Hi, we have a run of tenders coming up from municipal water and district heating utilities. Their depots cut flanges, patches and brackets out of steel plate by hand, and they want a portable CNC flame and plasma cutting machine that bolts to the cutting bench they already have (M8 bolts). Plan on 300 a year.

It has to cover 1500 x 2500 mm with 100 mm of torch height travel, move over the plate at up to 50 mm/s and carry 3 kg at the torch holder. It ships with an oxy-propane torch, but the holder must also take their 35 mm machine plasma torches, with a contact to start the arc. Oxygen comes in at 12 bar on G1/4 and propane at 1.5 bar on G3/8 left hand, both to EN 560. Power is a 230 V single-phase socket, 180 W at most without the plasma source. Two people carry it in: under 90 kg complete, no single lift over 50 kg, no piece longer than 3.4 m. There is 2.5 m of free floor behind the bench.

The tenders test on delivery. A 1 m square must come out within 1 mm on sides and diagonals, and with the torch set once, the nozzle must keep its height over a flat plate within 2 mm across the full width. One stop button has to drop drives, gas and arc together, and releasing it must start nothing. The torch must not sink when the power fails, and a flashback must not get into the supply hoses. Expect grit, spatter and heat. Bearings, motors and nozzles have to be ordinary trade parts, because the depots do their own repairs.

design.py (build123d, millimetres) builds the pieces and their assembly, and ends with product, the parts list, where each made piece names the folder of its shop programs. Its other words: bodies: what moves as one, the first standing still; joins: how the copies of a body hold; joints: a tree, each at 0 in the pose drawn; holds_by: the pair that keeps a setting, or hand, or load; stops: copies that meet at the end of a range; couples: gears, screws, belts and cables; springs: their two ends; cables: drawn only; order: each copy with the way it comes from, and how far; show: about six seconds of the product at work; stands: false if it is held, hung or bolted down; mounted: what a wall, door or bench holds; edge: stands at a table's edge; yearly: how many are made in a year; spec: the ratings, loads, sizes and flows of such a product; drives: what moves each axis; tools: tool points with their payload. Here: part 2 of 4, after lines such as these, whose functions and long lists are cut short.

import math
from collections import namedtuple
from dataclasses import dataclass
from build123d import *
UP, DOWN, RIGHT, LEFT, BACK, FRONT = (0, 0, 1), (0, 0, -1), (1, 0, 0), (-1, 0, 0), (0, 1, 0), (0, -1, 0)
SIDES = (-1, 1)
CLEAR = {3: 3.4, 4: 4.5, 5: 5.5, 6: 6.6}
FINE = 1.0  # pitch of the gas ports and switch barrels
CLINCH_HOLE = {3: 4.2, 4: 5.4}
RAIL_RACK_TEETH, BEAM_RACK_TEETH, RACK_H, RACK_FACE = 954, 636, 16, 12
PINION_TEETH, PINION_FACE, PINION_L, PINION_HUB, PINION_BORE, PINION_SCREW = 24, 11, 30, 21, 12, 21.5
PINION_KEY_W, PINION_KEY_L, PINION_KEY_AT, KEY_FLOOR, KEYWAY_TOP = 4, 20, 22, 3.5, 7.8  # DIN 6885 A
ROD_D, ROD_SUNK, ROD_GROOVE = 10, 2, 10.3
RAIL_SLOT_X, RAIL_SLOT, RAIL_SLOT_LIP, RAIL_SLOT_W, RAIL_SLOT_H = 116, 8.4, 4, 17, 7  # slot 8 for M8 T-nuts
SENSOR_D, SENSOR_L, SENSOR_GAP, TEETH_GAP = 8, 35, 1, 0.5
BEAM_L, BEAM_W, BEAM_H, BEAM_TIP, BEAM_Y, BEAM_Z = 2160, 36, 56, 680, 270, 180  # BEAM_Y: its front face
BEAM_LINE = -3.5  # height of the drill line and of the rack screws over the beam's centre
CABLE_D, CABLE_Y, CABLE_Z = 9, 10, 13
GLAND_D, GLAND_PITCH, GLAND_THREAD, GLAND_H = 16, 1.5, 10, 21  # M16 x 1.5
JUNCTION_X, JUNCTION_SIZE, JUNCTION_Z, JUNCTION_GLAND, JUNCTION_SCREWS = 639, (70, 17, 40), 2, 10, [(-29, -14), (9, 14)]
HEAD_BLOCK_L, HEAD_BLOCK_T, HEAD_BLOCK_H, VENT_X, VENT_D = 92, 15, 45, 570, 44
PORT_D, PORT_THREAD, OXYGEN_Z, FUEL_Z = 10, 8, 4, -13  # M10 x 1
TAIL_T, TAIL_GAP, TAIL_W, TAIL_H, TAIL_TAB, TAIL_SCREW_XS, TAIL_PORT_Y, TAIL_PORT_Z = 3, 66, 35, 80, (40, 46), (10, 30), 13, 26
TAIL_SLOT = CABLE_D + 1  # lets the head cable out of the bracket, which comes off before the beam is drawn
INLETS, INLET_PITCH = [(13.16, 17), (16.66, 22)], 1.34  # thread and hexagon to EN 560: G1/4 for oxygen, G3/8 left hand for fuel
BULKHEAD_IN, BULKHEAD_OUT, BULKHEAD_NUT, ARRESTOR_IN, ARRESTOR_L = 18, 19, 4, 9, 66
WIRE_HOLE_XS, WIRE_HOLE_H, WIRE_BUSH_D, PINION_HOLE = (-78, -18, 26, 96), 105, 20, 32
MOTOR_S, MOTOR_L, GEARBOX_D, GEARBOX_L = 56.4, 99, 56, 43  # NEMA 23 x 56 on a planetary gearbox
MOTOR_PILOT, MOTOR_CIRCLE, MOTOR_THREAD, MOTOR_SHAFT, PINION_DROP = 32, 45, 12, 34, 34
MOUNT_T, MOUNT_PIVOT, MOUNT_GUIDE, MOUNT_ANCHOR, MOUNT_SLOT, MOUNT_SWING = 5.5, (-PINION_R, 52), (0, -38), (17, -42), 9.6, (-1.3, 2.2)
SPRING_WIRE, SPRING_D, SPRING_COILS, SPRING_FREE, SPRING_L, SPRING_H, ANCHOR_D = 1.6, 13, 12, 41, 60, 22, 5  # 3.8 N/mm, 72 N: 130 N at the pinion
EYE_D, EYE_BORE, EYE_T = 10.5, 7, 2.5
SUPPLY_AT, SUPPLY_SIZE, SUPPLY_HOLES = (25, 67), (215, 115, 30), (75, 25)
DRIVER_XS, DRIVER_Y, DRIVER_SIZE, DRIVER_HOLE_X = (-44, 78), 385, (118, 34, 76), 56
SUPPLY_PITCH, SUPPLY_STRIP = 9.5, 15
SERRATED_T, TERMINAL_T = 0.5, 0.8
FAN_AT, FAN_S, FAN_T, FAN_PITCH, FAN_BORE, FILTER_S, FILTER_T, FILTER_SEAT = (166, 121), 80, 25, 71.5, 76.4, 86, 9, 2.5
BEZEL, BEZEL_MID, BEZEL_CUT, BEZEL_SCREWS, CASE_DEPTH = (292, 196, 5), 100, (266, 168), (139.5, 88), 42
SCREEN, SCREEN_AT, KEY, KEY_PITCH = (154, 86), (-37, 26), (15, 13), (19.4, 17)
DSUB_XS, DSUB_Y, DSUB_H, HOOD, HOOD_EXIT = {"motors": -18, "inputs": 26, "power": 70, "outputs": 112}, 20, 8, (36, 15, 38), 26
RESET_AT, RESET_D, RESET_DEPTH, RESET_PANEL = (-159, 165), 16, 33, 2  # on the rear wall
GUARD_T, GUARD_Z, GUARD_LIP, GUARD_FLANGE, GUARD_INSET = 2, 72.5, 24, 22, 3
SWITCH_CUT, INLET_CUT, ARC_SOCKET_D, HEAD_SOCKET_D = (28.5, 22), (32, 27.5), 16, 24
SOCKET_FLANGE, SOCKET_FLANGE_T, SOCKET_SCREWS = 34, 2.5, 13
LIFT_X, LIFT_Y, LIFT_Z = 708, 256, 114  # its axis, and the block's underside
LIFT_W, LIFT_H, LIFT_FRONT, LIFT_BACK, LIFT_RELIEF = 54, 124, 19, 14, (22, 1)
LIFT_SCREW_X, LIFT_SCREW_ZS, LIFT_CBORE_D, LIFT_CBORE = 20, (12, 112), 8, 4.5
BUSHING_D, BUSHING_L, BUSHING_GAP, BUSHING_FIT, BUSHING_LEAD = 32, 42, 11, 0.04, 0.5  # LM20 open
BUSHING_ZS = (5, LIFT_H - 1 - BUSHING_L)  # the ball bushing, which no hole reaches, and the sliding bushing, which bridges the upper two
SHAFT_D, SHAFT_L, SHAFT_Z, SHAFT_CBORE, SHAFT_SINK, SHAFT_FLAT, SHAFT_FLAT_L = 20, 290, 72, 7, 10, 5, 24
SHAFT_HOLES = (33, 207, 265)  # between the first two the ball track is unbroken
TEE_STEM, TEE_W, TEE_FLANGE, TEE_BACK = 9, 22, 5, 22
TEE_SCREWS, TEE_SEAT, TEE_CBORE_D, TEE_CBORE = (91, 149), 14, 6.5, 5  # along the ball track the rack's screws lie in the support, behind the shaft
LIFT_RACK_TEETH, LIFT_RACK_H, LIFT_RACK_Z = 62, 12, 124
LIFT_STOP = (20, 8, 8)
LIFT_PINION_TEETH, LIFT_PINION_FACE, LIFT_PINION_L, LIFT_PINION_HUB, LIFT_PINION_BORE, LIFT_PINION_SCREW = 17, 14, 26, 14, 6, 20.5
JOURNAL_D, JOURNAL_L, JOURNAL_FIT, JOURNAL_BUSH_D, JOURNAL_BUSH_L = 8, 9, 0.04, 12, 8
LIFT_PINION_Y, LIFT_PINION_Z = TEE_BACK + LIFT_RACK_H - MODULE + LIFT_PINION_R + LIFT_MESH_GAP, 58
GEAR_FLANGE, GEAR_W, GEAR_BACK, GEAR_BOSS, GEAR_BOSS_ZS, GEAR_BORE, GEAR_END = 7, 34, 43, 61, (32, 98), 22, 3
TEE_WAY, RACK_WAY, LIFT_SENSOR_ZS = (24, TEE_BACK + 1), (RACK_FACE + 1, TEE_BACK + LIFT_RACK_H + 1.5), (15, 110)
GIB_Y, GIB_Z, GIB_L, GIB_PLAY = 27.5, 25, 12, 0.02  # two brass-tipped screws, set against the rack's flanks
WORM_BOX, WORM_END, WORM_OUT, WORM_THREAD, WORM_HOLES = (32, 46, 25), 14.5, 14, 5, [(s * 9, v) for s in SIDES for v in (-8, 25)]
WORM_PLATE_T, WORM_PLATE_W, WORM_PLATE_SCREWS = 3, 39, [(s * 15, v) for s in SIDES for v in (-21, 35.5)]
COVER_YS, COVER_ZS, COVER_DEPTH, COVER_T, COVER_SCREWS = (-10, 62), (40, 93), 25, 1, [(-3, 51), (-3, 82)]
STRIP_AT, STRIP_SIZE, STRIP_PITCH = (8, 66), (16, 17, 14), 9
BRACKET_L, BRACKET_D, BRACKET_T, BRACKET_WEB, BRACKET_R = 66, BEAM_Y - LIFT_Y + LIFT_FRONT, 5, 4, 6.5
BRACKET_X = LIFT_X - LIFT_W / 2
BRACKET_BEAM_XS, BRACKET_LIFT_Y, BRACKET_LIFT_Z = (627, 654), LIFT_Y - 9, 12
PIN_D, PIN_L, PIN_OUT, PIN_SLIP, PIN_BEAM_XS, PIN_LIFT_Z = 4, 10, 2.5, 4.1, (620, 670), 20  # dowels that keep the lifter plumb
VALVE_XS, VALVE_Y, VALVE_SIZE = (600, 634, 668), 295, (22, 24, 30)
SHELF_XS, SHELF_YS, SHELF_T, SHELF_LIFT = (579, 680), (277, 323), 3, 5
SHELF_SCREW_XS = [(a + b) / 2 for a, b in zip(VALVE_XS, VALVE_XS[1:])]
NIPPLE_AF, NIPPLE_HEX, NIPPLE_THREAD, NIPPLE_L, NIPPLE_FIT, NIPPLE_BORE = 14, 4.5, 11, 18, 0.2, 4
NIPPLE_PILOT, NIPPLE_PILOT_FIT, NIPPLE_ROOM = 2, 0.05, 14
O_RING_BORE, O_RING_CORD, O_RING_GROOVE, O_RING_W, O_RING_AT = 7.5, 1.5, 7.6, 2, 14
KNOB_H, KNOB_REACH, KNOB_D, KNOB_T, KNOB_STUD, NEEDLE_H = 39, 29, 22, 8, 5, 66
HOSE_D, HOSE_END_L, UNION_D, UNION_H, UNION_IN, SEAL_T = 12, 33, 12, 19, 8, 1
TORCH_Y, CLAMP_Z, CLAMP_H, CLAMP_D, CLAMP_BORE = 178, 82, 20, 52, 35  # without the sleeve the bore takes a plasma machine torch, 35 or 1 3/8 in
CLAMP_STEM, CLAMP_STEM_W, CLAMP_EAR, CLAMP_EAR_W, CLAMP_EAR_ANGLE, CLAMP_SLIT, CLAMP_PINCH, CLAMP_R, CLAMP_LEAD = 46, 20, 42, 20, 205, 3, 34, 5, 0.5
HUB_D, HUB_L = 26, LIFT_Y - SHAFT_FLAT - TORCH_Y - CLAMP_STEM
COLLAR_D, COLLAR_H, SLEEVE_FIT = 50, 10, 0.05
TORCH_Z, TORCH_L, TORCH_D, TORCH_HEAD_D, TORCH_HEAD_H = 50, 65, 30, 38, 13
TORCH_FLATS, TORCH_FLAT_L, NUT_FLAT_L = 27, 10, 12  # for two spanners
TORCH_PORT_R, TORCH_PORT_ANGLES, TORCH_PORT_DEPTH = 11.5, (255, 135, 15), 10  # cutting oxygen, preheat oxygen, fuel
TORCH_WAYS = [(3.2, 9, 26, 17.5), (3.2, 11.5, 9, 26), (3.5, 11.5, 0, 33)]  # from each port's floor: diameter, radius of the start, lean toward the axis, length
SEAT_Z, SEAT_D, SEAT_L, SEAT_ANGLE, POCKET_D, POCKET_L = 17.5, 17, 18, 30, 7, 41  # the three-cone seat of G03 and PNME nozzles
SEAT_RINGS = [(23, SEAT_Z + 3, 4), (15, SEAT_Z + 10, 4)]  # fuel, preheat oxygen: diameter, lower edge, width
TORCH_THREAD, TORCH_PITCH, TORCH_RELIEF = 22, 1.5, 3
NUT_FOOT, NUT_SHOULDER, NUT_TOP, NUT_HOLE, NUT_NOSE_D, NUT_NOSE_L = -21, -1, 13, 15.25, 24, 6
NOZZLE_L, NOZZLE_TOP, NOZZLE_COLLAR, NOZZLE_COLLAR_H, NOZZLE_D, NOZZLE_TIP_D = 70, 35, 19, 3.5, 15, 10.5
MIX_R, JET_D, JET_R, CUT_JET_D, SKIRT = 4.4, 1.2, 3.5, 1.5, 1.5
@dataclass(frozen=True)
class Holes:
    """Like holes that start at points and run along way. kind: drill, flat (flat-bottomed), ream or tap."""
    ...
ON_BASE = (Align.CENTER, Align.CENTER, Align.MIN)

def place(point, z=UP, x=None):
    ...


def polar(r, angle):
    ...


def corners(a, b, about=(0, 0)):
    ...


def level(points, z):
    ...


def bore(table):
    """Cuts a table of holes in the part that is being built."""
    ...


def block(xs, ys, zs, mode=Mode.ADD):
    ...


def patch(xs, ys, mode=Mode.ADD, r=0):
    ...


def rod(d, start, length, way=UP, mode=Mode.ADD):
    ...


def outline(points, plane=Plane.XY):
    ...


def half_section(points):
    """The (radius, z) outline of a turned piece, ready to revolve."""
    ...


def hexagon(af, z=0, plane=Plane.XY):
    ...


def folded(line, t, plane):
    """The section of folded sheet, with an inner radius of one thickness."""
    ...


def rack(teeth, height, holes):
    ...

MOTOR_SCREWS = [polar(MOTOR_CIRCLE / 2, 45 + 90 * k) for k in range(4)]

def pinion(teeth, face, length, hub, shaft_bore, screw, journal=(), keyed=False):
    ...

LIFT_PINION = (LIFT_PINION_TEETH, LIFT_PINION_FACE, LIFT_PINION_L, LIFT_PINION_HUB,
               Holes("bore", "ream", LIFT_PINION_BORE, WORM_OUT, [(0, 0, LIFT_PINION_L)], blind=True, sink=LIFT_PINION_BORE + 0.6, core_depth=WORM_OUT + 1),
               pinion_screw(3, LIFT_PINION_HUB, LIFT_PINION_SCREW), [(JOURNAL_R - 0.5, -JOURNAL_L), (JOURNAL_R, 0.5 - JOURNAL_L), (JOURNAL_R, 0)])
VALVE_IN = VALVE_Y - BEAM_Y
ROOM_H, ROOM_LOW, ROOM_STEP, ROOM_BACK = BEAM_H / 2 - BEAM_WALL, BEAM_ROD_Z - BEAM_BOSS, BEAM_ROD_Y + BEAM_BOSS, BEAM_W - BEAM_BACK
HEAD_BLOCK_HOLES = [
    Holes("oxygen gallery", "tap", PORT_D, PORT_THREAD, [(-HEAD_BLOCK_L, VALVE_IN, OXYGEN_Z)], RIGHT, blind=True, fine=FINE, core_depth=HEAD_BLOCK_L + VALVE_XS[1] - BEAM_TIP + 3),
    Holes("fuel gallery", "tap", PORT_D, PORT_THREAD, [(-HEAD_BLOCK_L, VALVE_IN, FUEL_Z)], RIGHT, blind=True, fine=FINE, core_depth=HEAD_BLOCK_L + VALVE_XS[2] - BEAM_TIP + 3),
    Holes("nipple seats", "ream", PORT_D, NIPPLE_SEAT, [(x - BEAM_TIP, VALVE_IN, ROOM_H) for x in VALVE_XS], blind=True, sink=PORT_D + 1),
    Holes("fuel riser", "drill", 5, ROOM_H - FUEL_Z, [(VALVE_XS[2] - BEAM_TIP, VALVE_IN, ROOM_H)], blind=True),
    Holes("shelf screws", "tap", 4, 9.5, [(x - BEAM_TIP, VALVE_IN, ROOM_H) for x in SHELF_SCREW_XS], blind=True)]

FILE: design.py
def make_head_block():
    """Shares the gas among the three valves. It fills half of the beam's tip, and the rest stays open to the air."""
    with BuildPart() as part:
        block((-HEAD_BLOCK_L, 0), [VALVE_IN + s * HEAD_BLOCK_T / 2 for s in SIDES], (ROOM_H - HEAD_BLOCK_H, ROOM_H))
        bore(HEAD_BLOCK_HOLES)
    return part.part


TAIL_HOLES = [Holes("beam screws", "tap", 4, TAIL_T, [(x, ROOM_BACK, 0) for x in TAIL_SCREW_XS], FRONT)]


def tail_bracket_blank():
    tab_l, tab_w = TAIL_TAB
    with BuildPart() as part:
        extrude(folded([(0, ROOM_BACK), (-TAIL_GAP, ROOM_BACK), (-TAIL_GAP, ROOM_BACK - TAIL_W)], TAIL_T, Plane.XY), amount=TAIL_H / 2, both=True)
        block((0, tab_l), (ROOM_BACK - TAIL_T, ROOM_BACK), (-tab_w / 2, tab_w / 2))
        for z, d in ((TAIL_PORT_Z, INLETS[0][0]), (-TAIL_PORT_Z, INLETS[1][0]), (0, GLAND_D)):
            rod(round(d + 0.35, 1), (-TAIL_GAP, TAIL_PORT_Y, z), TAIL_T, RIGHT, Mode.SUBTRACT)
        block((-TAIL_GAP, TAIL_T - TAIL_GAP), (ROOM_BACK - TAIL_W, TAIL_PORT_Y), (-TAIL_SLOT / 2, TAIL_SLOT / 2), Mode.SUBTRACT)
    return part.part


def make_tail_bracket():
    """Carries the gas inlets and the cable gland clear of the beam's open tail, where the joints can be seen and reached. Its origin is at the tail."""
    with BuildPart() as part:
        add(tail_bracket_blank())
        bore(TAIL_HOLES)
    return part.part


BRACKET_LINE = [(0, 0), (-BRACKET_L, 0), (-BRACKET_L, -BRACKET_T), (-BRACKET_T, -BRACKET_D), (0, -BRACKET_D)]
BRACKET_BEAM_HOLES = [Holes("beam screws", "drill", CLEAR[5], BRACKET_T, [(x - BRACKET_X, -BRACKET_T, BEAM_LINE) for x in BRACKET_BEAM_XS], BACK)]
BRACKET_JIG_HOLES = [
    Holes("lifter screws", "drill", CLEAR[5], BRACKET_T, [(0, BRACKET_LIFT_Y - BEAM_Y, s * BRACKET_LIFT_Z) for s in SIDES], LEFT),
    Holes("lifter dowels", "drill", PIN_SLIP, PIN_OUT + 0.3, [(0, BRACKET_LIFT_Y - BEAM_Y, s * PIN_LIFT_Z) for s in SIDES], LEFT, blind=True),
    Holes("beam dowels", "drill", PIN_SLIP, PIN_OUT + 0.3, [(x - BRACKET_X, 0, BEAM_LINE) for x in PIN_BEAM_XS], FRONT, blind=True)]


def bracket_pocket():
    with BuildSketch(Plane.XZ.offset(BRACKET_T)) as sketch:
        patch((-BRACKET_L - 20, -BRACKET_T), [s * (BEAM_H / 2 - BRACKET_WEB) for s in SIDES], r=BRACKET_R)
    return sketch.sketch


def make_head_bracket():
    with BuildPart() as part:
        extrude(outline(BRACKET_LINE), amount=BEAM_H / 2, both=True)
        extrude(bracket_pocket(), amount=BRACKET_D, mode=Mode.SUBTRACT)
        bore(BRACKET_BEAM_HOLES + BRACKET_JIG_HOLES)
    return part.part


SHELF_HOLES = [Holes("nipple pilots, at the pitch of the head block's seats", "ream", PORT_D, SHELF_T, [(x - VALVE_XS[1], 0, SHELF_T) for x in VALVE_XS])]


def shelf_section():
    with BuildSketch() as sketch:
        patch([x - VALVE_XS[1] for x in SHELF_XS], [y - VALVE_Y for y in SHELF_YS], r=2)
        with Locations(*[(x - VALVE_XS[1], 0) for x in SHELF_SCREW_XS]):
            Circle(CLEAR[4] / 2, mode=Mode.SUBTRACT)
    return sketch.sketch


def make_valve_shelf():
    with BuildPart() as part:
        extrude(shelf_section(), amount=SHELF_T)
        bore(SHELF_HOLES)
    return part.part


NIPPLE_R, NIPPLE_END, PILOT_R = (PORT_D - NIPPLE_FIT) / 2, -NIPPLE_HEX - NIPPLE_L, (PORT_D - NIPPLE_PILOT_FIT) / 2
NIPPLE_TOP_LINE = [(PORT_D / 2 - 0.7, NIPPLE_THREAD), (PORT_D / 2, NIPPLE_THREAD - 0.7), (PORT_D / 2, NIPPLE_PILOT + 2), (PILOT_R, NIPPLE_PILOT), (PILOT_R, 0)]
NIPPLE_FOOT_LINE = [(NIPPLE_R - 0.5, NIPPLE_END), (NIPPLE_R, NIPPLE_END + 0.8), (NIPPLE_R, -NIPPLE_HEX)]
O_RING_Z = -NIPPLE_HEX - O_RING_AT
NIPPLE_GROOVES = [(O_RING_GROOVE, O_RING_Z - O_RING_W / 2, O_RING_W), (PORT_D - 1.6, NIPPLE_PILOT, 2)]  # diameter, lower edge, width


def groove(d, z, width):
    revolve(half_section([(d / 2, z), (d / 2 + 3, z), (d / 2 + 3, z + width), (d / 2, z + width)]), Axis.Z, mode=Mode.SUBTRACT)


def make_valve_nipple():
    with BuildPart() as part:
        revolve(half_section([(0, NIPPLE_END), (0, NIPPLE_THREAD), *NIPPLE_TOP_LINE, *NIPPLE_FOOT_LINE[::-1]]), Axis.Z)
        extrude(hexagon(NIPPLE_AF), amount=-NIPPLE_HEX)
        for g in NIPPLE_GROOVES:
            groove(*g)
        rod(NIPPLE_BORE, (0, 0, NIPPLE_END), NIPPLE_THREAD - NIPPLE_END, mode=Mode.SUBTRACT)
    return part.part


# ---------------------------------------------------------------- lifter; its pieces have their origin on the shaft's axis

LIFT_SCREWS = [(s * LIFT_SCREW_X, z) for s in SIDES for z in LIFT_SCREW_ZS]
LIFT_FRONT_HOLES = [
    Holes("housing screws", "drill", CLEAR[4], LIFT_FRONT + LIFT_BACK, [(x, -LIFT_FRONT, z) for x, z in LIFT_SCREWS], BACK),
    Holes("counterbores", "flat", LIFT_CBORE_D, LIFT_CBORE, [(x, -LIFT_FRONT, z) for x, z in LIFT_SCREWS], BACK, blind=True)]
LIFT_SIDE_HOLES = [
    Holes("bracket screws", "tap", 5, 8.5, [(-LIFT_W / 2, BRACKET_LIFT_Y - LIFT_Y, BEAM_Z - LIFT_Z + s * BRACKET_LIFT_Z) for s in SIDES], RIGHT, blind=True),
    Holes("bracket dowels", "ream", PIN_D, PIN_L - PIN_OUT + 1.5, [(-LIFT_W / 2, BRACKET_LIFT_Y - LIFT_Y, BEAM_Z - LIFT_Z + s * PIN_LIFT_Z) for s in SIDES], RIGHT, blind=True),
    Holes("bushing set screws", "tap", 4, (LIFT_W - BUSHING_D) / 2 + 0.5, [(LIFT_W / 2, 0, z + BUSHING_L / 2) for z in BUSHING_ZS], LEFT),
    Holes("cover standoffs and terminal strip", "tap", 3, 7, [(LIFT_W / 2, y, z) for y, z in (*COVER_SCREWS, STRIP_AT)], LEFT, blind=True)]


def lifter_section(bore_d=BUSHING_D):
    width, depth = LIFT_RELIEF
    r = (width ** 2 / 4 + depth ** 2) / (2 * depth)
    with BuildSketch() as sketch:
        patch((-LIFT_W / 2, LIFT_W / 2), (-LIFT_FRONT, LIFT_BACK), r=1)
        with Locations((0, depth - LIFT_FRONT - r)):
            Circle(r, mode=Mode.SUBTRACT)
        Circle(bore_d / 2, mode=Mode.SUBTRACT)
        patch((-9, 9), (0, LIFT_BACK), Mode.SUBTRACT)
    return sketch.sketch


def make_lifter_block():
    with BuildPart() as part:
        extrude(lifter_section(), amount=LIFT_H)
        bore(LIFT_FRONT_HOLES + LIFT_SIDE_HOLES)
    return part.part


GEAR_FRONT_HOLES = [Holes("block screws", "tap", 4, GEAR_FLANGE, [(x, LIFT_BACK, z) for x, z in LIFT_SCREWS], BACK)]
GEAR_BACK_HOLES = [Holes("limit switches", "tap", SENSOR_D, GEAR_BACK - RACK_WAY[1], [(0, GEAR_BACK, z) for z in LIFT_SENSOR_ZS], FRONT, fine=FINE)]
GEAR_SIDE_HOLES = [
    Holes("pinion room", "flat", GEAR_BORE, GEAR_W - JOURNAL_BUSH_L, [(GEAR_W / 2, LIFT_PINION_Y, LIFT_PINION_Z)], LEFT, blind=True),
    Holes("bush seat", "ream", JOURNAL_BUSH_D, GEAR_W, [(GEAR_W / 2, LIFT_PINION_Y, LIFT_PINION_Z)], LEFT),
    Holes("motor plate", "tap", 3, 6.5, [(GEAR_W / 2, LIFT_PINION_Y + y, LIFT_PINION_Z + z) for y, z in WORM_PLATE_SCREWS], LEFT, blind=True),
    Holes("gib screws", "tap", 6, GEAR_W, [(GEAR_W / 2, GIB_Y, GIB_Z)], LEFT)]


def make_gear_housing():
    """Carries the lifter motor, and the gib screws that keep the slide from turning."""
    with BuildPart() as part:
        block((-LIFT_W / 2, LIFT_W / 2), (LIFT_BACK, LIFT_BACK + GEAR_FLANGE), (0, LIFT_H))
        block((-GEAR_W / 2, GEAR_W / 2), (LIFT_BACK, GEAR_BACK), (GEAR_END, LIFT_H - GEAR_END))
        block((-GEAR_W / 2, GEAR_W / 2), (GEAR_BACK, GEAR_BOSS), GEAR_BOSS_ZS)
        for width, floor in (TEE_WAY, RACK_WAY):
            block((-width / 2, width / 2), (LIFT_BACK, floor), (0, LIFT_H), Mode.SUBTRACT)
        bore(GEAR_FRONT_HOLES + GEAR_BACK_HOLES + GEAR_SIDE_HOLES)
    return part.part


WORM_PLATE_HOLES = [Holes("countersunk gearbox screws", "drill", CLEAR[3], WORM_PLATE_T, level(WORM_HOLES, 0), UP, sink=6.9)]


def worm_plate_section():
    with BuildSketch() as sketch:
        patch([s * WORM_PLATE_W / 2 for s in SIDES], [z - LIFT_PINION_Z for z in GEAR_BOSS_ZS], r=2)
        Circle(LIFT_PINION_HUB / 2 + 0.5, mode=Mode.SUBTRACT)
        with Locations(*WORM_PLATE_SCREWS):
            Circle(1.8, mode=Mode.SUBTRACT)  # wide, so that the motor finds the bush's axis
    return sketch.sketch


def make_lifter_motor_plate():
    with BuildPart() as part:
        extrude(worm_plate_section(), amount=WORM_PLATE_T)
        bore(WORM_PLATE_HOLES)
    return part.part


SWIVEL_Z = CLAMP_Z - SHAFT_Z
SHAFT_HOLE_TABLE = [
    Holes("counterbores", "flat", LIFT_CBORE_D, SHAFT_CBORE, [(0, -SHAFT_D / 2, z) for z in SHAFT_HOLES], BACK, blind=True, sink=SHAFT_SINK),  # the chamfers spare the bushing's liner
    Holes("shaft screws", "drill", CLEAR[4], SHAFT_D - SHAFT_CBORE, [(0, SHAFT_CBORE - SHAFT_D / 2, z) for z in SHAFT_HOLES], BACK),
    Holes("swivel screw", "drill", CLEAR[6], SHAFT_D / 2 + SHAFT_FLAT, [(0, -SHAFT_FLAT, SWIVEL_Z)], BACK)]


def make_lifter_shaft():
    with BuildPart() as part:
        rod(SHAFT_D, (0, 0, 0), SHAFT_L)
        block((-SHAFT_D, SHAFT_D), (-SHAFT_D, -SHAFT_FLAT), (0, SHAFT_FLAT_L), Mode.SUBTRACT)
        bore(SHAFT_HOLE_TABLE)
    return part.part


TEE_HOLES = [
    Holes("shaft screws", "drill", CLEAR[4], TEE_BACK - 8, [(0, TEE_BACK, z) for z in SHAFT_HOLES], FRONT),
    Holes("rack screws", "drill", CLEAR[3], TEE_BACK - TEE_SEAT, [(0, TEE_BACK, z) for z in TEE_SCREWS], FRONT),
    Holes("swivel screw", "drill", CLEAR[6], TEE_BACK - 8, [(0, TEE_BACK, SWIVEL_Z)], FRONT)]
TEE_COUNTERBORES = [Holes("counterbores", "flat", TEE_CBORE_D, TEE_CBORE, [(0, TEE_SEAT - TEE_CBORE, z) for z in TEE_SCREWS], BACK, blind=True)]


def tee_section():
    with BuildSketch() as sketch:
        patch((-TEE_W / 2, TEE_W / 2), (TEE_BACK - TEE_FLANGE, TEE_BACK), r=0.5)
        patch((-TEE_STEM / 2, TEE_STEM / 2), (0, TEE_BACK))
        Circle(SHAFT_D / 2, mode=Mode.SUBTRACT)
    return sketch.sketch


def make_shaft_support():
    with BuildPart() as part:
        extrude(tee_section(), amount=SHAFT_L)
        bore(TEE_COUNTERBORES + TEE_HOLES)
    return part.part


LIFT_RACK_HOLES = [Holes("screws", "tap", d, 6, [(SHAFT_Z + z - LIFT_RACK_Z, RACK_FACE / 2, 0) for z in zs], UP, blind=True) for d, zs in ((3, TEE_SCREWS), (4, SHAFT_HOLES[1:-1]))]


def make_lifter_rack():
    return rack(LIFT_RACK_TEETH, LIFT_RACK_H, LIFT_RACK_HOLES)


def make_lifter_pinion():
    return pinion(*LIFT_PINION)


LIFT_STOP_HOLES = [Holes("screw", "tap", 4, LIFT_STOP[2], [(0, 0, 0)], UP)]


def make_lifter_stop():
    with BuildPart() as part:
        Box(*LIFT_STOP, align=ON_BASE)
        bore(LIFT_STOP_HOLES)
    return part.part


def make_motor_cover():
    """A folded tray; x and y lie along the lifter's y and z, and z = 0 is the inside of its floor."""
    (y0, y1), (z0, z1), t = COVER_YS, COVER_ZS, COVER_T
    rim, relief = 0.5 - COVER_DEPTH, 2.5 * COVER_T
    with BuildPart() as part:
        extrude(folded([(y1, rim), (y1, t), (y0, t), (y0, rim)], t, Plane.XZ.offset(-z0 - relief)), amount=z1 - z0 - 2 * relief, dir=BACK)
        extrude(folded([(z1, rim), (z1, t), (z0, t), (z0, rim)], t, Plane.YZ.offset(y0 + relief)), amount=y1 - y0 - 2 * relief)
        block((LIFT_PINION_Y - 14, LIFT_PINION_Y + 14), (z1 - t, z1), (rim, -6), Mode.SUBTRACT)
        block([STRIP_AT[0] + s * STRIP_PITCH for s in SIDES], (z1 - t, z1), (rim, -13), Mode.SUBTRACT)
        for y, z in COVER_SCREWS:
            rod(CLEAR[3], (y, z, 0), t, mode=Mode.SUBTRACT)
    return part.part


# ---------------------------------------------------------------- torch

def make_clamp_hub():
    with BuildPart() as part:
        rod(HUB_D, (0, 0, 0), HUB_L)
        chamfer(part.edges().filter_by(GeomType.CIRCLE), 1)
        rod(CLEAR[6], (0, 0, 0), HUB_L, mode=Mode.SUBTRACT)
    return part.part


EAR = Rot(0, 0, CLAMP_EAR_ANGLE)
PINCH_WAY = (*polar(1, CLAMP_EAR_ANGLE - 90), 0)
on_ear = lambda across: tuple((EAR * Pos(CLAMP_PINCH, across, 0)).position)
CLAMP_HOLES = [
    Holes("swivel screw", "tap", 6, 13, [(0, CLAMP_STEM, 0)], FRONT, blind=True),
    Holes("pinch screw", "drill", CLEAR[6], (CLAMP_EAR_W - CLAMP_SLIT) / 2, [on_ear(CLAMP_EAR_W / 2)], PINCH_WAY),
    Holes("pinch thread", "tap", 6, (CLAMP_EAR_W - CLAMP_SLIT) / 2, [on_ear(-CLAMP_EAR_W / 2)], tuple(-v for v in PINCH_WAY))]


def clamp_section():
    with BuildSketch() as sketch:
        Circle(CLAMP_D / 2)
        patch((-CLAMP_STEM_W / 2, CLAMP_STEM_W / 2), (0, CLAMP_STEM))
        with Locations(EAR):
            Rectangle(CLAMP_EAR, CLAMP_EAR_W, align=(Align.MIN, Align.CENTER))
        fillet([v for v in sketch.vertices() if abs(math.hypot(v.X, v.Y) - CLAMP_D / 2) < 0.01 and v.X < CLAMP_STEM_W], CLAMP_R)
    return sketch.sketch


def make_torch_clamp():
    with BuildPart() as part:
        extrude(clamp_section(), amount=CLAMP_H / 2, both=True)
        bore([Holes("seat", "flat", CLAMP_BORE, CLAMP_H, [(0, 0, CLAMP_H / 2)], sink=CLAMP_BORE + 2 * CLAMP_LEAD)])
        with Locations(EAR):
            Box(CLAMP_EAR + 1, CLAMP_SLIT, CLAMP_H, align=(Align.MIN, Align.CENTER, Align.CENTER), mode=Mode.SUBTRACT)
        bore(CLAMP_HOLES)
    return part.part


SLEEVE_R = (CLAMP_BORE - SLEEVE_FIT) / 2
SLEEVE_LINE = [(SLEEVE_R - 0.5, -CLAMP_H), (SLEEVE_R, 0.5 - CLAMP_H), (SLEEVE_R, 0), (COLLAR_D / 2 - 0.5, 0), (COLLAR_D / 2, 0.5), (COLLAR_D / 2, COLLAR_H - 1)]
SLEEVE_HOLES = [Holes("set screw", "tap", 4, (COLLAR_D - TORCH_D) / 2 + 0.5, [(0, COLLAR_D / 2, COLLAR_H / 2)], FRONT)]


def make_torch_sleeve():
    with BuildPart() as part:
        revolve(half_section([(TORCH_D / 2, -CLAMP_H), *SLEEVE_LINE, (COLLAR_D / 2 - 1, COLLAR_H), (TORCH_D / 2 + 0.5, COLLAR_H), (TORCH_D / 2, COLLAR_H - 0.5)]), Axis.Z)
        bore(SLEEVE_HOLES)
    return part.part


TORCH_NECK, PORT_FLOOR, BARREL_R = TORCH_L - TORCH_HEAD_H, TORCH_L - TORCH_PORT_DEPTH, (TORCH_D - SLEEVE_FIT) / 2
TORCH_LINE = [(BARREL_R - 0.5, 0), (BARREL_R, 0.5), (BARREL_R, TORCH_NECK), (TORCH_HEAD_D / 2, TORCH_NECK), (TORCH_HEAD_D / 2, TORCH_L - 0.5)]

seat_r = lambda z: SEAT_D / 2 - (z - SEAT_Z) * math.tan(math.radians(SEAT_ANGLE / 2))
SEAT_LINE = [(seat_r(z), z) for z in (SEAT_Z, SEAT_Z + SEAT_L)]
TORCH_GROOVE = (TORCH_THREAD + 0.4, SEAT_Z - TORCH_RELIEF, TORCH_RELIEF)
TORCH_PORTS = [polar(TORCH_PORT_R, a) for a in TORCH_PORT_ANGLES]
leaning = lambda lean, toward: (*polar(-math.sin(math.radians(lean)), toward), -math.cos(math.radians(lean)))
TORCH_HOLES = [  # each way is drilled through its own port, so that none needs a plug
    Holes("hose ports", "tap", PORT_D, PORT_THREAD, level(TORCH_PORTS, TORCH_L), blind=True, fine=FINE, core_depth=TORCH_PORT_DEPTH),
    *[Holes("gas way", "drill", d, length, [(*polar(r, a), PORT_FLOOR)], leaning(lean, a), blind=True) for a, (d, r, lean, length) in zip(TORCH_PORT_ANGLES, TORCH_WAYS)]]


def spanner_flats(z, length):
    for s in SIDES:
        block((s * TORCH_FLATS / 2, s * TORCH_D), (-TORCH_D, TORCH_D), (z, z + length), Mode.SUBTRACT)


def make_torch_body():
    """A nozzle-mix torch: the three gases stay apart as far as the seat, whose three cones part them, and first meet inside the nozzle."""
    with BuildPart() as part:
        revolve(half_section([(TORCH_THREAD / 2, 0), *TORCH_LINE, (TORCH_HEAD_D / 2 - 0.5, TORCH_L), (0, TORCH_L), (0, SEAT_Z + SEAT_L), *SEAT_LINE[::-1], (TORCH_THREAD / 2, SEAT_Z)]), Axis.Z)
        for d, z, width in (TORCH_GROOVE, *SEAT_RINGS):
            rod(d, (0, 0, z), width, mode=Mode.SUBTRACT)
        bore([Holes("cutting oxygen pocket", "drill", POCKET_D, POCKET_L, [(0, 0, 0)], UP, blind=True), *TORCH_HOLES])
        spanner_flats(0, TORCH_FLAT_L)
    return part.part


NUT_LINE = [(TORCH_THREAD / 2 - 1, NUT_TOP), (TORCH_THREAD / 2, NUT_TOP - 1), (TORCH_THREAD / 2, NUT_SHOULDER), (BARREL_R - 0.5, NUT_SHOULDER), (BARREL_R, NUT_SHOULDER - 0.5), (BARREL_R, NUT_FOOT + NUT_NOSE_L)]
NUT_GROOVE = (TORCH_THREAD - 2.3, NUT_SHOULDER, TORCH_RELIEF)


def make_nozzle_nut():
    """Pushes the nozzle into its seat by the collar."""
    with BuildPart() as part:
        revolve(half_section([(NUT_HOLE / 2, NUT_TOP), *NUT_LINE, (NUT_NOSE_D / 2, NUT_FOOT), (NUT_HOLE / 2, NUT_FOOT)]), Axis.Z)
        groove(*NUT_GROOVE)
        spanner_flats(NUT_FOOT, NUT_FLAT_L)
    return part.part


# ---------------------------------------------------------------- standard fasteners

KEY_AF = {3: 2.5, 4: 3, 5: 4, 6: 5}


def shank(d, length, top=0):
    revolve(half_section([(0, top), (d / 2, top), (d / 2, 0.12 * d - length), (0.38 * d, -length), (0, -length)]), Axis.Z)


def cap_screw(d, length):
    with BuildPart() as part:
        rod({3: 5.5, 4: 7, 5: 8.5, 6: 10}[d], (0, 0, 0), d)
        chamfer(part.edges().sort_by(Axis.Z)[-1], 0.09 * d)
        shank(d, length)
        extrude(hexagon(KEY_AF[d], d), amount=-0.55 * d, mode=Mode.SUBTRACT)
    return part.part


def button_screw(d, length):
    with BuildPart() as part:
        with BuildSketch(Plane.XZ):
            with BuildLine():
                Polyline((0.39 * d, 0.55 * d), (0, 0.55 * d), (0, 0), (0.95 * d, 0), (0.95 * d, 0.08 * d))
                ThreePointArc((0.95 * d, 0.08 * d), (0.72 * d, 0.37 * d), (0.39 * d, 0.55 * d))
            make_face()
        revolve(axis=Axis.Z)
        shank(d, length)
        extrude(hexagon(d / 2 + 0.5, 0.55 * d), amount=-0.33 * d, mode=Mode.SUBTRACT)
    return part.part


def countersunk_screw(d, length):
    with BuildPart() as part:
        revolve(half_section([(0, 0), (1.12 * d, 0), (d / 2, -0.62 * d), (0, -0.62 * d)]), Axis.Z)
        shank(d, length)
        extrude(hexagon(d / 2 + 0.5), amount=-0.44 * d, mode=Mode.SUBTRACT)
    return part.part


def set_screw(d, length):
    with BuildPart() as part:
        shank(d, length)
        extrude(hexagon(d / 2), amount=-0.49 * d, mode=Mode.SUBTRACT)
    return part.part


def ring(bore_d, d, height, z=0):
    with BuildPart() as part:
        rod(d, (0, 0, z), height)
        rod(bore_d, (0, 0, z), height, mode=Mode.SUBTRACT)
    return part.part


def hex_nut(d, af, height, collar=0):
    with BuildPart() as part:
        extrude(hexagon(af), amount=height)
        lip = 0.08 * af
        revolve(half_section([(0, 0), (af / 2, 0), (af / 2 + lip, 0.7 * lip), (af / 2 + lip, height - 0.7 * lip), (af / 2, height), (0, height)]), Axis.Z, mode=Mode.INTERSECT)
        if collar:
            revolve(half_section([(0, height), (0.47 * af, height), (0.4 * af, height + collar), (0, height + collar)]), Axis.Z)
        rod(d, (0, 0, 0), height + collar, mode=Mode.SUBTRACT)
    return part.part


def clinch_nut(d):
    with BuildPart() as part:
        rod({3: 6.3, 4: 7.9}[d], (0, 0, 0), d / 2)
        rod(CLINCH_HOLE[d], (0, 0, 0), 0.9, DOWN)
        rod(d, (0, 0, -1), d, mode=Mode.SUBTRACT)
    return part.part


def make_earth_stud():
    with BuildPart() as part:
        rod(4, (0, 0, 0), 10)
        chamfer(part.edges().sort_by(Axis.Z)[-1], 0.48)
    return part.part


def standoff(length):
    """M3, male and female."""
    with BuildPart() as part:
        extrude(hexagon(5.5), amount=length)
        shank(3, 6)
        rod(3, (0, 0, length), 7, DOWN, Mode.SUBTRACT)
    return part.part


def dowel_pin(d, length):
    with BuildPart() as part:
        rod(d + 0.01, (0, 0, 0), length)  # m6
        chamfer(part.edges().filter_by(GeomType.CIRCLE), 0.1 * d)
    return part.part


def make_pinion_key():
    with BuildPart() as part:
        with BuildSketch():
            SlotOverall(PINION_KEY_L, PINION_KEY_W)
        extrude(amount=PINION_KEY_W)
    return part.part


def spring_anchor(eye):
    """An M5 stud under a hexagon, and a post with an eye for the spring's hook."""
    with BuildPart() as part:
        extrude(hexagon(8), amount=4)
        rod(ANCHOR_D, (0, 0, 0), eye - 4)
        shank(5, MOUNT_T - 0.5)
        with BuildSketch(Plane.XZ):
            with Locations((0, eye)):
                Circle(EYE_D / 2)
                Circle(EYE_BORE / 2, mode=Mode.SUBTRACT)
        extrude(amount=EYE_T / 2, both=True)
    return part.part


def make_gib_screw():
    """The brass tip's end lies on z = 0."""
    with BuildPart() as part:
        rod(6, (0, 0, 1.4), GIB_L - 1.4)
        chamfer(part.edges().filter_by(GeomType.CIRCLE), 0.6)
        rod(2.9, (0, 0, 1.4), 1.4, mode=Mode.SUBTRACT)
        extrude(hexagon(3, GIB_L), amount=-3.5, mode=Mode.SUBTRACT)
    return part.part


def make_gib_tip():
    with BuildPart() as part:
        rod(2.9, (0, 0, 0), 2.8)
        chamfer(part.edges().sort_by(Axis.Z)[0], 0.25)
    return part.part


def make_slot_nut():
    with BuildPart() as part:
        Box(RAIL_SLOT_W - 1, 22, RAIL_SLOT_H - 0.5, align=ON_BASE)
        block((-4, 4), (-11, 11), (0.1 - RAIL_SLOT_LIP, 0))
        rod(8, (0, 0, -RAIL_SLOT_LIP), 12, mode=Mode.SUBTRACT)
    return part.part


def make_o_ring():
    with BuildPart() as part:
        Torus((O_RING_BORE + O_RING_CORD) / 2, O_RING_CORD / 2)
    return part.part


# ---------------------------------------------------------------- bought units

def track_roller(roller):
    r, w, seal = roller.d / 2, roller.w / 2, roller.ring / 2 + 0.05
    with BuildPart() as part:
        with BuildSketch(Plane.XZ):
            add(outline([(seal, 0.5 - w), (r - 4, 0.5 - w), (r - 4, -w), (r, -w), (r, w), (r - 4, w), (r - 4, w - 0.5), (seal, w - 0.5)]))
            with Locations((roller.reach, 0)):
                Circle(ROD_D / 2 + 0.02, mode=Mode.SUBTRACT)
        revolve(axis=Axis.Z)
    return part.part


def inner_ring(roller):
    with BuildPart() as part:
        add(ring(roller.bore, roller.ring, roller.w))
        chamfer(part.edges().filter_by(GeomType.CIRCLE).group_by(SortBy.RADIUS)[0], 0.3)
    return part.part


BUSHING_OPENING = [(s * BUSHING_GAP / 2, 8) for s in SIDES] + [(10, 16), (-10, 16)]


def make_ball_bushing():
    with BuildPart() as part:
        with BuildSketch():
            Circle(BUSHING_D / 2)
            Circle((SHAFT_D + BUSHING_FIT) / 2, mode=Mode.SUBTRACT)
            add(outline(BUSHING_OPENING), mode=Mode.SUBTRACT)
        extrude(amount=BUSHING_L)
    return part.part


def make_sliding_bushing():
    """An aluminium shell with a bonded PTFE liner that runs dry. Its set screw is only snug (0.2 N m), so as not to close the bore."""
    with BuildPart() as part:
        add(ring(SHAFT_D + BUSHING_FIT, BUSHING_D, BUSHING_L))
        chamfer(part.edges().filter_by(GeomType.CIRCLE), BUSHING_LEAD)
        extrude(outline(BUSHING_OPENING), amount=BUSHING_L, mode=Mode.SUBTRACT)
    return part.part


def make_pinion_bush():
    with BuildPart() as part:
        add(ring(JOURNAL_D, JOURNAL_BUSH_D + 0.04, JOURNAL_BUSH_L))  # s7
        chamfer(part.edges().filter_by(GeomType.CIRCLE), 0.4)
    return part.part


def make_wire_bush():
    """The flange's underside lies on z = 0."""
    with BuildPart() as part:
        rod(26, (0, 0, 0), 1)
        rod(WIRE_BUSH_D, (0, 0, 0), 16, DOWN)
        rod(WIRE_BUSH_D - 2, (0, 0, 1), 17, DOWN, Mode.SUBTRACT)
    return part.part


MOTOR_SHAFT_R = (PINION_BORE - 0.02) / 2
KEY_SEAT = place((KEY_FLOOR, 0, -PINION_KEY_AT), RIGHT, UP)


def make_stepper_case():
    """Gearbox and motor. The gearbox's face lies on z = 0 and the shaft points down."""
    with BuildPart() as part:
        with BuildSketch(Plane.XY.offset(GEARBOX_L - 8)) as stack:
            Rectangle(MOTOR_S, MOTOR_S)
            chamfer(stack.vertices(), 5)
        extrude(amount=MOTOR_L - GEARBOX_L + 8)
        rod(GEARBOX_D, (0, 0, 0), GEARBOX_L)
        rod(MOTOR_PILOT, (0, 0, 0), 2, DOWN)
        rod(PINION_BORE + 0.1, (0, 0, -2), 18, mode=Mode.SUBTRACT)
        rod(38.6, (0, 0, 16), 18, mode=Mode.SUBTRACT)
        bore([Holes("screws", "flat", 4, MOTOR_THREAD, level(MOTOR_SCREWS, 0), UP)])
    return part.part


def make_stepper_rotor():
    """The gearbox's output shaft with its planet carrier."""
    with BuildPart() as part:
        rod(2 * MOTOR_SHAFT_R, (0, 0, -MOTOR_SHAFT), MOTOR_SHAFT + 17)
        chamfer(part.edges().sort_by(Axis.Z)[0], 0.5)
        rod(38, (0, 0, 16.2), 17.6)
        with BuildSketch(Plane(KEY_SEAT)):
            SlotOverall(PINION_KEY_L, PINION_KEY_W)
        extrude(amount=PINION_KEY_W, mode=Mode.SUBTRACT)
    return part.part


def make_worm_motor():
    """The output face lies on z = 0, the shaft points down and the motor toward +y."""
    w, length, t = WORM_BOX
    with BuildPart() as part:
        with BuildSketch():
            patch((-w / 2, w / 2), (-WORM_END, length - WORM_END), r=3)
        extrude(amount=t)
        rod(10, (0, 0, 0), 0.8, DOWN)
        rod(24.4, (0, length - WORM_END, t / 2), 31, BACK)
        rod(9.8, (0, length - WORM_END, t / 2), 33.4, BACK)
        rod(LIFT_PINION_BORE + 0.1, (0, 0, -1), 21, mode=Mode.SUBTRACT)
        bore([Holes("screws", "flat", 3, WORM_THREAD, level(WORM_HOLES, 0), UP)])
    return part.part


def make_worm_shaft():
    with BuildPart() as part:
        rod(LIFT_PINION_BORE - 0.02, (0, 0, -WORM_OUT), WORM_OUT + 19.9)
        block((-3, 3), (LIFT_PINION_BORE / 2 - 0.5, 4), (-WORM_OUT, 11 - WORM_OUT), Mode.SUBTRACT)
    return part.part


def make_sensor():
    """The sensing face lies on z = 0."""
    with BuildPart() as part:
        rod(SENSOR_D, (0, 0, 0), SENSOR_L - 5)
        rod(6, (0, 0, 0), SENSOR_L)
    return part.part


def make_supply():
    length, width, height = SUPPLY_SIZE
    with BuildPart() as part:
        Box(length, width, 1.5, align=ON_BASE)
        block((SUPPLY_STRIP - length / 2, length / 2), (-width / 2, width / 2), (0, height))
        block((-length / 2, SUPPLY_STRIP - length / 2), (-44, 44), (0, 17))
        with Locations(((SUPPLY_STRIP - length) / 2, 0, 0)):
            with GridLocations(1, SUPPLY_PITCH, 1, 10):
                Box(SUPPLY_STRIP, 1.5, 25, align=ON_BASE)
        with Locations((8, 0, height)):
            with GridLocations(11, 34, 16, 3):
                Box(4, 26, 3, mode=Mode.SUBTRACT)
        bore([Holes("feet", "flat", 4, 5, level(corners(*SUPPLY_HOLES), 0), UP)])
    return part.part


def make_driver():
    length, width, height = DRIVER_SIZE
    with BuildPart() as part:
        Box(length, width, 4, align=ON_BASE)
        Box(length - 20, width, height, align=ON_BASE)
        with Locations((0, width / 2, 6)):
            with GridLocations(8, 1, 11, 1):
                Box(5, 14, height, align=ON_BASE, mode=Mode.SUBTRACT)
        for s in SIDES:
            block((s * 10, s * 42), (-14, -4), (height, height + 12))
            rod(CLEAR[4], (s * DRIVER_HOLE_X, 0, 0), 4, mode=Mode.SUBTRACT)
            block((s * DRIVER_HOLE_X, s * length / 2), (-CLEAR[4] / 2, CLEAR[4] / 2), (0, 4), Mode.SUBTRACT)
    return part.part


USB_AT = (-100, -66)


def make_controller():
    with BuildPart() as part:
        with BuildSketch():
            RectangleRounded(*BEZEL[:2], 5)
        extrude(amount=BEZEL[2])
        chamfer(part.faces().sort_by(Axis.Z)[-1].edges(), 1)
        block([s * (BEZEL_CUT[0] / 2 - 2) for s in SIDES], [s * (BEZEL_CUT[1] / 2 - 2) for s in SIDES], (-CASE_DEPTH, 0))
        for x in DSUB_XS.values():
            block((x - 20, x + 20), (DSUB_Y - 7, DSUB_Y + 7), (-CASE_DEPTH - DSUB_H, 0))
        with Locations((*SCREEN_AT, BEZEL[2])):
            Box(SCREEN[0] + 8, SCREEN[1] + 8, 1, mode=Mode.SUBTRACT)
            Box(*SCREEN, 8, mode=Mode.SUBTRACT)
        with Locations((*USB_AT, BEZEL[2])):
            Box(12.5, 5.1, 20, mode=Mode.SUBTRACT)  # USB type A
        bore([Holes("screws", "drill", CLEAR[3], BEZEL[2], level(corners(*BEZEL_SCREWS), BEZEL[2]), sink=6.72)])
    return part.part


def make_controller_plug():
    """A D-sub hood with entries at its end and its side. It mates on z = 0."""
    with BuildPart() as part:
        block([s * HOOD[0] / 2 for s in SIDES], [s * HOOD[1] / 2 for s in SIDES], (-HOOD[2], 0))
        chamfer(part.edges().filter_by(Axis.Y).group_by(Axis.Z)[0], 6)
    return part.part


def make_screen():
    with BuildPart() as part:
        with Locations((*SCREEN_AT, BEZEL[2] - 4)):
            Box(*SCREEN, 3, align=ON_BASE)
    return part.part


def make_keys():
    across, down = KEY_PITCH
    digits = [(61 + across * i, 63 - down * j) for i in range(3) for j in range(5)] + [(121, 63 - down * j) for j in range(5)]
    jog = [(61 + across * i, -26 - down * j) for i in range(3) for j in range(3)]
    soft = [(-101 + across * i, -43) for i in range(8)] + [(-101 + across * i, -63) for i in range(2, 8)]
    with BuildPart() as part:
        with BuildSketch(Plane.XY.offset(BEZEL[2])):
            with Locations(*digits, *jog, *soft):
                RectangleRounded(*KEY, 2)
            with Locations((121, -30), (121, -58)):
                Circle(8)
        extrude(amount=1)
    return part.part


def make_stop_button_body():
    with BuildPart() as part:
        rod(28, (0, 0, 0), 12)
        chamfer(part.edges().sort_by(Axis.Z)[-1], 1)
        rod(22, (0, 0, 0), 13, DOWN)
        rod(18.2, (0, 0, 12), 12, DOWN, Mode.SUBTRACT)
    return part.part


def make_stop_button_head():
    with BuildPart() as part:
        rod(38, (0, 0, 25), 8)
        fillet(part.edges().sort_by(Axis.Z)[-1], 5)
        revolve(half_section([(0, 5), (9, 5), (9, 17), (15, 17), (15, 23), (19, 25), (0, 25)]), Axis.Z)
    return part.part


def make_stop_button_contacts():
    with BuildPart() as part:
        block((-15, 15), (-15, 15), (-19, -13))
        for s in SIDES:
            block((-19, 19), (s * 0.2, s * 10), (-47, -19))
    return part.part


def make_reset_body():
    """The head's underside lies on z = 0."""
    with BuildPart() as part:
        rod(RESET_D + 2, (0, 0, 0), 2)
        chamfer(part.edges().sort_by(Axis.Z)[-1], 0.8)
        rod(RESET_D, (0, 0, 0), 15, DOWN)
        rod(RESET_D - 2, (0, 0, 0), RESET_DEPTH - 7, DOWN)
        for s in SIDES:
            block((s * 3.75, s * 4.25), (-1.4, 1.4), (-RESET_DEPTH, -15))
        rod(12.1, (0, 0, 2), 5, DOWN, Mode.SUBTRACT)
    return part.part


def make_reset_button():
    with BuildPart() as part:
        rod(12, (0, 0, -0.5), 2.8)
        fillet(part.edges().sort_by(Axis.Z)[-1], 0.25)
    return part.part


def make_reset_nut():
    with BuildPart() as part:
        extrude(hexagon(RESET_D + 2, -RESET_PANEL), amount=-3)
        rod(RESET_D + 0.08, (0, 0, 0), RESET_DEPTH, DOWN, Mode.SUBTRACT)
    return part.part


def make_fan_frame():
    with BuildPart() as part:
        with BuildSketch(Plane.XY, Plane.XY.offset(FAN_T - 4)):
            RectangleRounded(FAN_S, FAN_S, 3.5)
        extrude(amount=4)
        rod(FAN_S - 0.4, (0, 0, 0), FAN_T)
        with Locations(*corners(FAN_PITCH / 2, FAN_PITCH / 2)):
            Cylinder(4, FAN_T, align=ON_BASE)
        rod(FAN_BORE, (0, 0, 0), FAN_T, mode=Mode.SUBTRACT)
        rod(35, (0, 0, FAN_T), 3, DOWN)
        rod(8, (0, 0, FAN_T), 15, DOWN)
        with Locations((0, 0, FAN_T - 1.5)):
            Box(FAN_S - 2, 4, 3)
            Box(4, FAN_S - 2, 3)
        bore([Holes("screws", "drill", 4.3, FAN_T, level(corners(FAN_PITCH / 2, FAN_PITCH / 2), FAN_T))])
    return part.part


def make_fan_rotor():
    with BuildPart() as part:
        with Locations((0, 0, 11)):
            with PolarLocations(26, 7):
                Box(21, 1.2, 21, rotation=(50, 0, 0))
        rod(35, (0, 0, 1), FAN_T - 4.2)
        rod(8.1, (0, 0, FAN_T), 15.1, DOWN, Mode.SUBTRACT)
    return part.part


def make_fan_filter():
    with BuildPart() as part:
        with BuildSketch():
            RectangleRounded(FILTER_S, FILTER_S, 5)
        extrude(amount=FILTER_T)
        chamfer(part.faces().sort_by(Axis.Z)[-1].edges(), 1.5)
        rod(FAN_BORE, (0, 0, 0), FILTER_T - 3, mode=Mode.SUBTRACT)
        with BuildSketch():
            for r in range(37, 10, -5):
                Circle(r)
                Circle(r - 3, mode=Mode.SUBTRACT)
            for angle in (0, 45, 90, 135):
                Rectangle(FILTER_S, 2.5, rotation=angle, mode=Mode.SUBTRACT)
        extrude(amount=FILTER_T, mode=Mode.SUBTRACT)
        screws = level(corners(FAN_PITCH / 2, FAN_PITCH / 2), FILTER_T)
        bore([Holes("screws", "drill", CLEAR[4], FILTER_T, screws), Holes("heads", "flat", 8.2, FILTER_T - FILTER_SEAT, screws)])
    return part.part


INLET_DEPTH, INLET_TABS, SWITCH_DEPTH, SWITCH_TABS, TAB_L = 42, [(9, 0), (0, 0), (-9, 0)], 17, corners(5, 5.5), 8


def snap_body(cut, rim, depth, tabs):
    """A body that snaps into the connector panel; z = 0 is the panel's outside."""
    block([s * (cut[0] / 2 + 1.5) for s in SIDES], [s * (cut[1] / 2 + 1.5) for s in SIDES], (0, rim))
    block([s * (cut[0] / 2 - 0.1) for s in SIDES], [s * (cut[1] / 2 - 0.1) for s in SIDES], (-depth, 0))
    for s in SIDES:
        edge = s * cut[0] / 2
        extrude(outline([(edge - s, -GUARD_T), (edge + 0.5 * s, -GUARD_T), (edge - s, -GUARD_T - 12)], Plane.XZ), amount=4, both=True)
        block((edge - 2.5 * s, edge - 1.2 * s), (-cut[1], cut[1]), (-depth + 2, -0.5), Mode.SUBTRACT)
    with Locations(*level(tabs, -depth - TAB_L)):
        Box(0.8, 6.3, TAB_L, align=ON_BASE)


def make_mains_switch():
    with BuildPart() as part:
        snap_body(SWITCH_CUT, 2.2, SWITCH_DEPTH, SWITCH_TABS)
        block((-11.6, 11.6), (-9, 9), (-6, 3), Mode.SUBTRACT)
    return part.part


def make_mains_rocker():
    with BuildPart() as part:
        extrude(outline([(-10.5, -2.5), (10.5, -2.5), (10, 6), (0, 3.5), (-10.5, 3)], Plane.XZ), amount=8.95, both=True)
    return part.part


def coupler_section(play):
    """IEC 60320 C13 and C14."""
    w, h = 11.5 + play, 7.8 + play
    return outline([(-w, -h), (w, -h), (w, h - 5), (w - 5, h), (5 - w, h), (-w, h - 5)], Plane.XY.offset(3))


def make_mains_inlet():
    with BuildPart() as part:
        snap_body(INLET_CUT, 3, INLET_DEPTH, INLET_TABS)
        extrude(coupler_section(0), amount=-17, mode=Mode.SUBTRACT)
    return part.part


def make_cord_connector():
    with BuildPart() as part:
        extrude(coupler_section(0.02), amount=-17)
        with BuildSketch(Plane.XY.offset(3)):
            RectangleRounded(25, 18, 4)
        extrude(amount=26)
        revolve(half_section([(0, 29), (7, 29), (5, 50), (0, 50)]), Axis.Z)
    return part.part


def make_mains_plug():
    """Lies on the floor, its pins toward -y."""
    with BuildPart() as part:
        block((-17, 17), (-28, 0), (0, 24))
        fillet(part.edges().filter_by(Axis.Y), 6)
        rod(10, (0, 0, 5), 18, BACK)
        for x, z in ((-7, 8), (7, 8), (0, 17)):
            block((x - 0.75, x + 0.75), (-46, -28), (z - 3.15, z + 3.15))
    return part.part


def socket_barrel(d):
    """Of a round panel socket; z = 0 is the panel's outside."""
    rod(d, (0, 0, -14), 27)
    rod(d - 4, (0, 0, 13), 10, DOWN, Mode.SUBTRACT)


def make_arc_socket():
    with BuildPart() as part:
        rod(ARC_SOCKET_D + 5, (0, 0, 0), SOCKET_FLANGE_T)
        socket_barrel(ARC_SOCKET_D)
    return part.part


def make_head_socket():
    with BuildPart() as part:
        with BuildSketch():
            RectangleRounded(SOCKET_FLANGE, SOCKET_FLANGE, 3)
            with Locations(*corners(SOCKET_SCREWS, SOCKET_SCREWS)):
                Circle(CLEAR[3] / 2, mode=Mode.SUBTRACT)
        extrude(amount=SOCKET_FLANGE_T)
        socket_barrel(HEAD_SOCKET_D)
    return part.part


def make_head_plug():
    r = HEAD_SOCKET_D / 2
    with BuildPart() as part:
        revolve(half_section([(0, 13), (r, 13), (r, 4), (r + 2.5, 4), (r + 2.5, 20), (r - 1, 21), (r - 1, 46), (8, 50), (8, 62), (0, 62)]), Axis.Z)
        block((-4, 4), (-13, 13), (52, 60))
    return part.part


def make_socket_cap():
    with BuildPart() as part:
        rod(24, (0, 0, 0), 10)
        chamfer(part.edges().sort_by(Axis.Z)[-1], 1.5)
        rod(ARC_SOCKET_D, (0, 0, 0), 8, mode=Mode.SUBTRACT)
    return part.part


def make_ring_terminal():
    with BuildPart() as part:
        rod(8, (0, 0, 0), TERMINAL_T)
        block((-2, 2), (-9, 0), (0, TERMINAL_T))
        block((-2, 2), (-15, -8), (0, 4))
        rod(4.3, (0, 0, 0), TERMINAL_T, mode=Mode.SUBTRACT)
    return part.part


def make_gland():
    with BuildPart() as part:
        rod(17.6, (0, 0, 0), GLAND_H)
        fillet(part.edges().sort_by(Axis.Z)[-1], 3.5)
        extrude(hexagon(18), amount=5)
        extrude(hexagon(18, 8), amount=9)
        rod(GLAND_D, (0, 0, 0), GLAND_THREAD, DOWN)
        rod(CABLE_D + 0.2, (0, 0, -GLAND_THREAD), GLAND_THREAD + GLAND_H, mode=Mode.SUBTRACT)
    return part.part


JUNCTION_ENTRY = (-JUNCTION_SIZE[0] / 2 - JUNCTION_GLAND, JUNCTION_SIZE[1] / 2, CABLE_Z - JUNCTION_Z)


def make_junction_box():
    """Sealed, and wholly outside the beam; the head cable enters by the gland at its end."""
    length, depth, height = JUNCTION_SIZE
    with BuildPart() as part:
        block((-length / 2, length / 2), (0, depth), (-height / 2, height / 2))
        fillet(part.edges().filter_by(Axis.Y), 1)
        rod(15, JUNCTION_ENTRY, JUNCTION_GLAND, RIGHT)
        rod(CABLE_D + 0.2, JUNCTION_ENTRY, JUNCTION_GLAND, RIGHT, Mode.SUBTRACT)
        bore([Holes("screws", "drill", CLEAR[3], depth, [(x, 0, z) for x, z in JUNCTION_SCREWS], BACK)])
    return part.part


def make_terminal_strip():
    with BuildPart() as part:
        Box(*STRIP_SIZE, align=ON_BASE)
        rod(CLEAR[3], (0, 0, 0), STRIP_SIZE[2], mode=Mode.SUBTRACT)
    return part.part


def gas_fitting(af, hexagon_h, steps):
    """An M10 x 1 stud under a hexagon, then round steps (diameter, top), with a passage of 4."""
    with BuildPart() as part:
        extrude(hexagon(af), amount=hexagon_h)
        rod(PORT_D, (0, 0, 0), PORT_THREAD - 1, DOWN)
        for (_, low), (d, top) in zip([(0, hexagon_h), *steps], steps):
            rod(d, (0, 0, low), top - low)
        rod(NIPPLE_BORE, (0, 0, -PORT_THREAD), 100, mode=Mode.SUBTRACT)
    return part.part


def bulkhead(d, af):
    """The hexagon's face lies on z = 0; the hose's clamp nut is below it, and the union's thread above."""
    with BuildPart() as part:
        extrude(hexagon(af), amount=-6)
        rod(12, (0, 0, 0), BULKHEAD_IN, DOWN)
        rod(d, (0, 0, 0), BULKHEAD_OUT)
        rod(NIPPLE_BORE, (0, 0, -BULKHEAD_IN), BULKHEAD_IN + BULKHEAD_OUT, mode=Mode.SUBTRACT)
    return part.part


def arrestor(d, af, left=False):
    """A union nut at the outlet and a nipple at the inlet. A groove marks the left-hand thread."""
    with BuildPart() as part:
        extrude(hexagon(af), amount=14)
        rod(21, (0, 0, 16), ARRESTOR_L - 28)
        rod(d, (0, 0, 14), ARRESTOR_L - 14)
        rod(d, (0, 0, 0), ARRESTOR_IN, mode=Mode.SUBTRACT)
        rod(NIPPLE_BORE, (0, 0, 0), ARRESTOR_L, mode=Mode.SUBTRACT)
        if left:
            groove(af + 0.4, 6.5, 1)
    return part.part


NOZZLE_END = NOZZLE_TOP - NOZZLE_L


def make_nozzle():
    """In each of six passages a jet of oxygen draws in the fuel. The mixture leaves by twelve fine ways, inside a skirt that holds the propane flame."""
    collar_top, taper = NUT_TOP + NOZZLE_COLLAR_H, NOZZLE_END + 12
    (_, fuel_z, width), (_, oxygen_z, _) = SEAT_RINGS
    with BuildPart() as part:
        revolve(half_section([(0, NOZZLE_TOP), (seat_r(NOZZLE_TOP), NOZZLE_TOP), (seat_r(collar_top), collar_top), (NOZZLE_COLLAR / 2, collar_top), (NOZZLE_COLLAR / 2, NUT_TOP),
                              (NOZZLE_D / 2, NUT_TOP), (NOZZLE_D / 2, taper), (NOZZLE_TIP_D / 2, NOZZLE_END), (0, NOZZLE_END)]), Axis.Z)
        groove(11.8, fuel_z, width)
        groove(7.2, oxygen_z, width)
        revolve(half_section([(2.7, taper), (5.5, taper), (5.5, NUT_TOP - 1), (2.7, NUT_TOP - 1)]), Axis.Z, mode=Mode.SUBTRACT)
        for angle in range(0, 360, 60):
            rod(JET_D, (*polar(MIX_R, angle), oxygen_z), oxygen_z - fuel_z - width, DOWN, Mode.SUBTRACT)
            rod(JET_D + 0.6, (*polar(MIX_R, angle), fuel_z + width), fuel_z + width - NUT_TOP + 1, DOWN, Mode.SUBTRACT)
            rod(JET_D, (*polar(MIX_R, angle), fuel_z + width / 2), 3, (*polar(1, angle), 0), Mode.SUBTRACT)
        for angle in range(0, 360, 30):
            rod(JET_D, (*polar(JET_R, angle), NOZZLE_END), taper - NOZZLE_END, mode=Mode.SUBTRACT)
        rod(NOZZLE_TIP_D - 2, (0, 0, NOZZLE_END), SKIRT, mode=Mode.SUBTRACT)
        rod(2 * CUT_JET_D, (0, 0, taper), NOZZLE_L, mode=Mode.SUBTRACT)
        rod(CUT_JET_D, (0, 0, NOZZLE_END), NOZZLE_L, mode=Mode.SUBTRACT)
    return part.part


def make_needle_valve():
    with BuildPart() as part:
        add(gas_fitting(14, 6, [(11, 24), (16, NEEDLE_H - 16), (10, NEEDLE_H - UNION_IN - 2), (UNION_D, NEEDLE_H)]))
        rod(15, (0, -3, KNOB_H), 13, FRONT)
        extrude(hexagon(14, 16, Plane((0, 0, KNOB_H), RIGHT, FRONT)), amount=8)
        rod(5, (0, -4, KNOB_H), KNOB_REACH, FRONT, Mode.SUBTRACT)
    return part.part


def make_valve_knob():
    with BuildPart() as part:
        rod(KNOB_D, (0, 0, 0), KNOB_T)
        chamfer(part.edges().filter_by(GeomType.CIRCLE), 1)
        with PolarLocations(KNOB_D / 2 + 0.5, 16):
            Cylinder(1.2, KNOB_T, align=ON_BASE, mode=Mode.SUBTRACT)
        rod(4.92, (0, 0, 4.1 - KNOB_REACH), KNOB_REACH)
        rod(4, (0, 0, KNOB_T), KNOB_STUD)
    return part.part
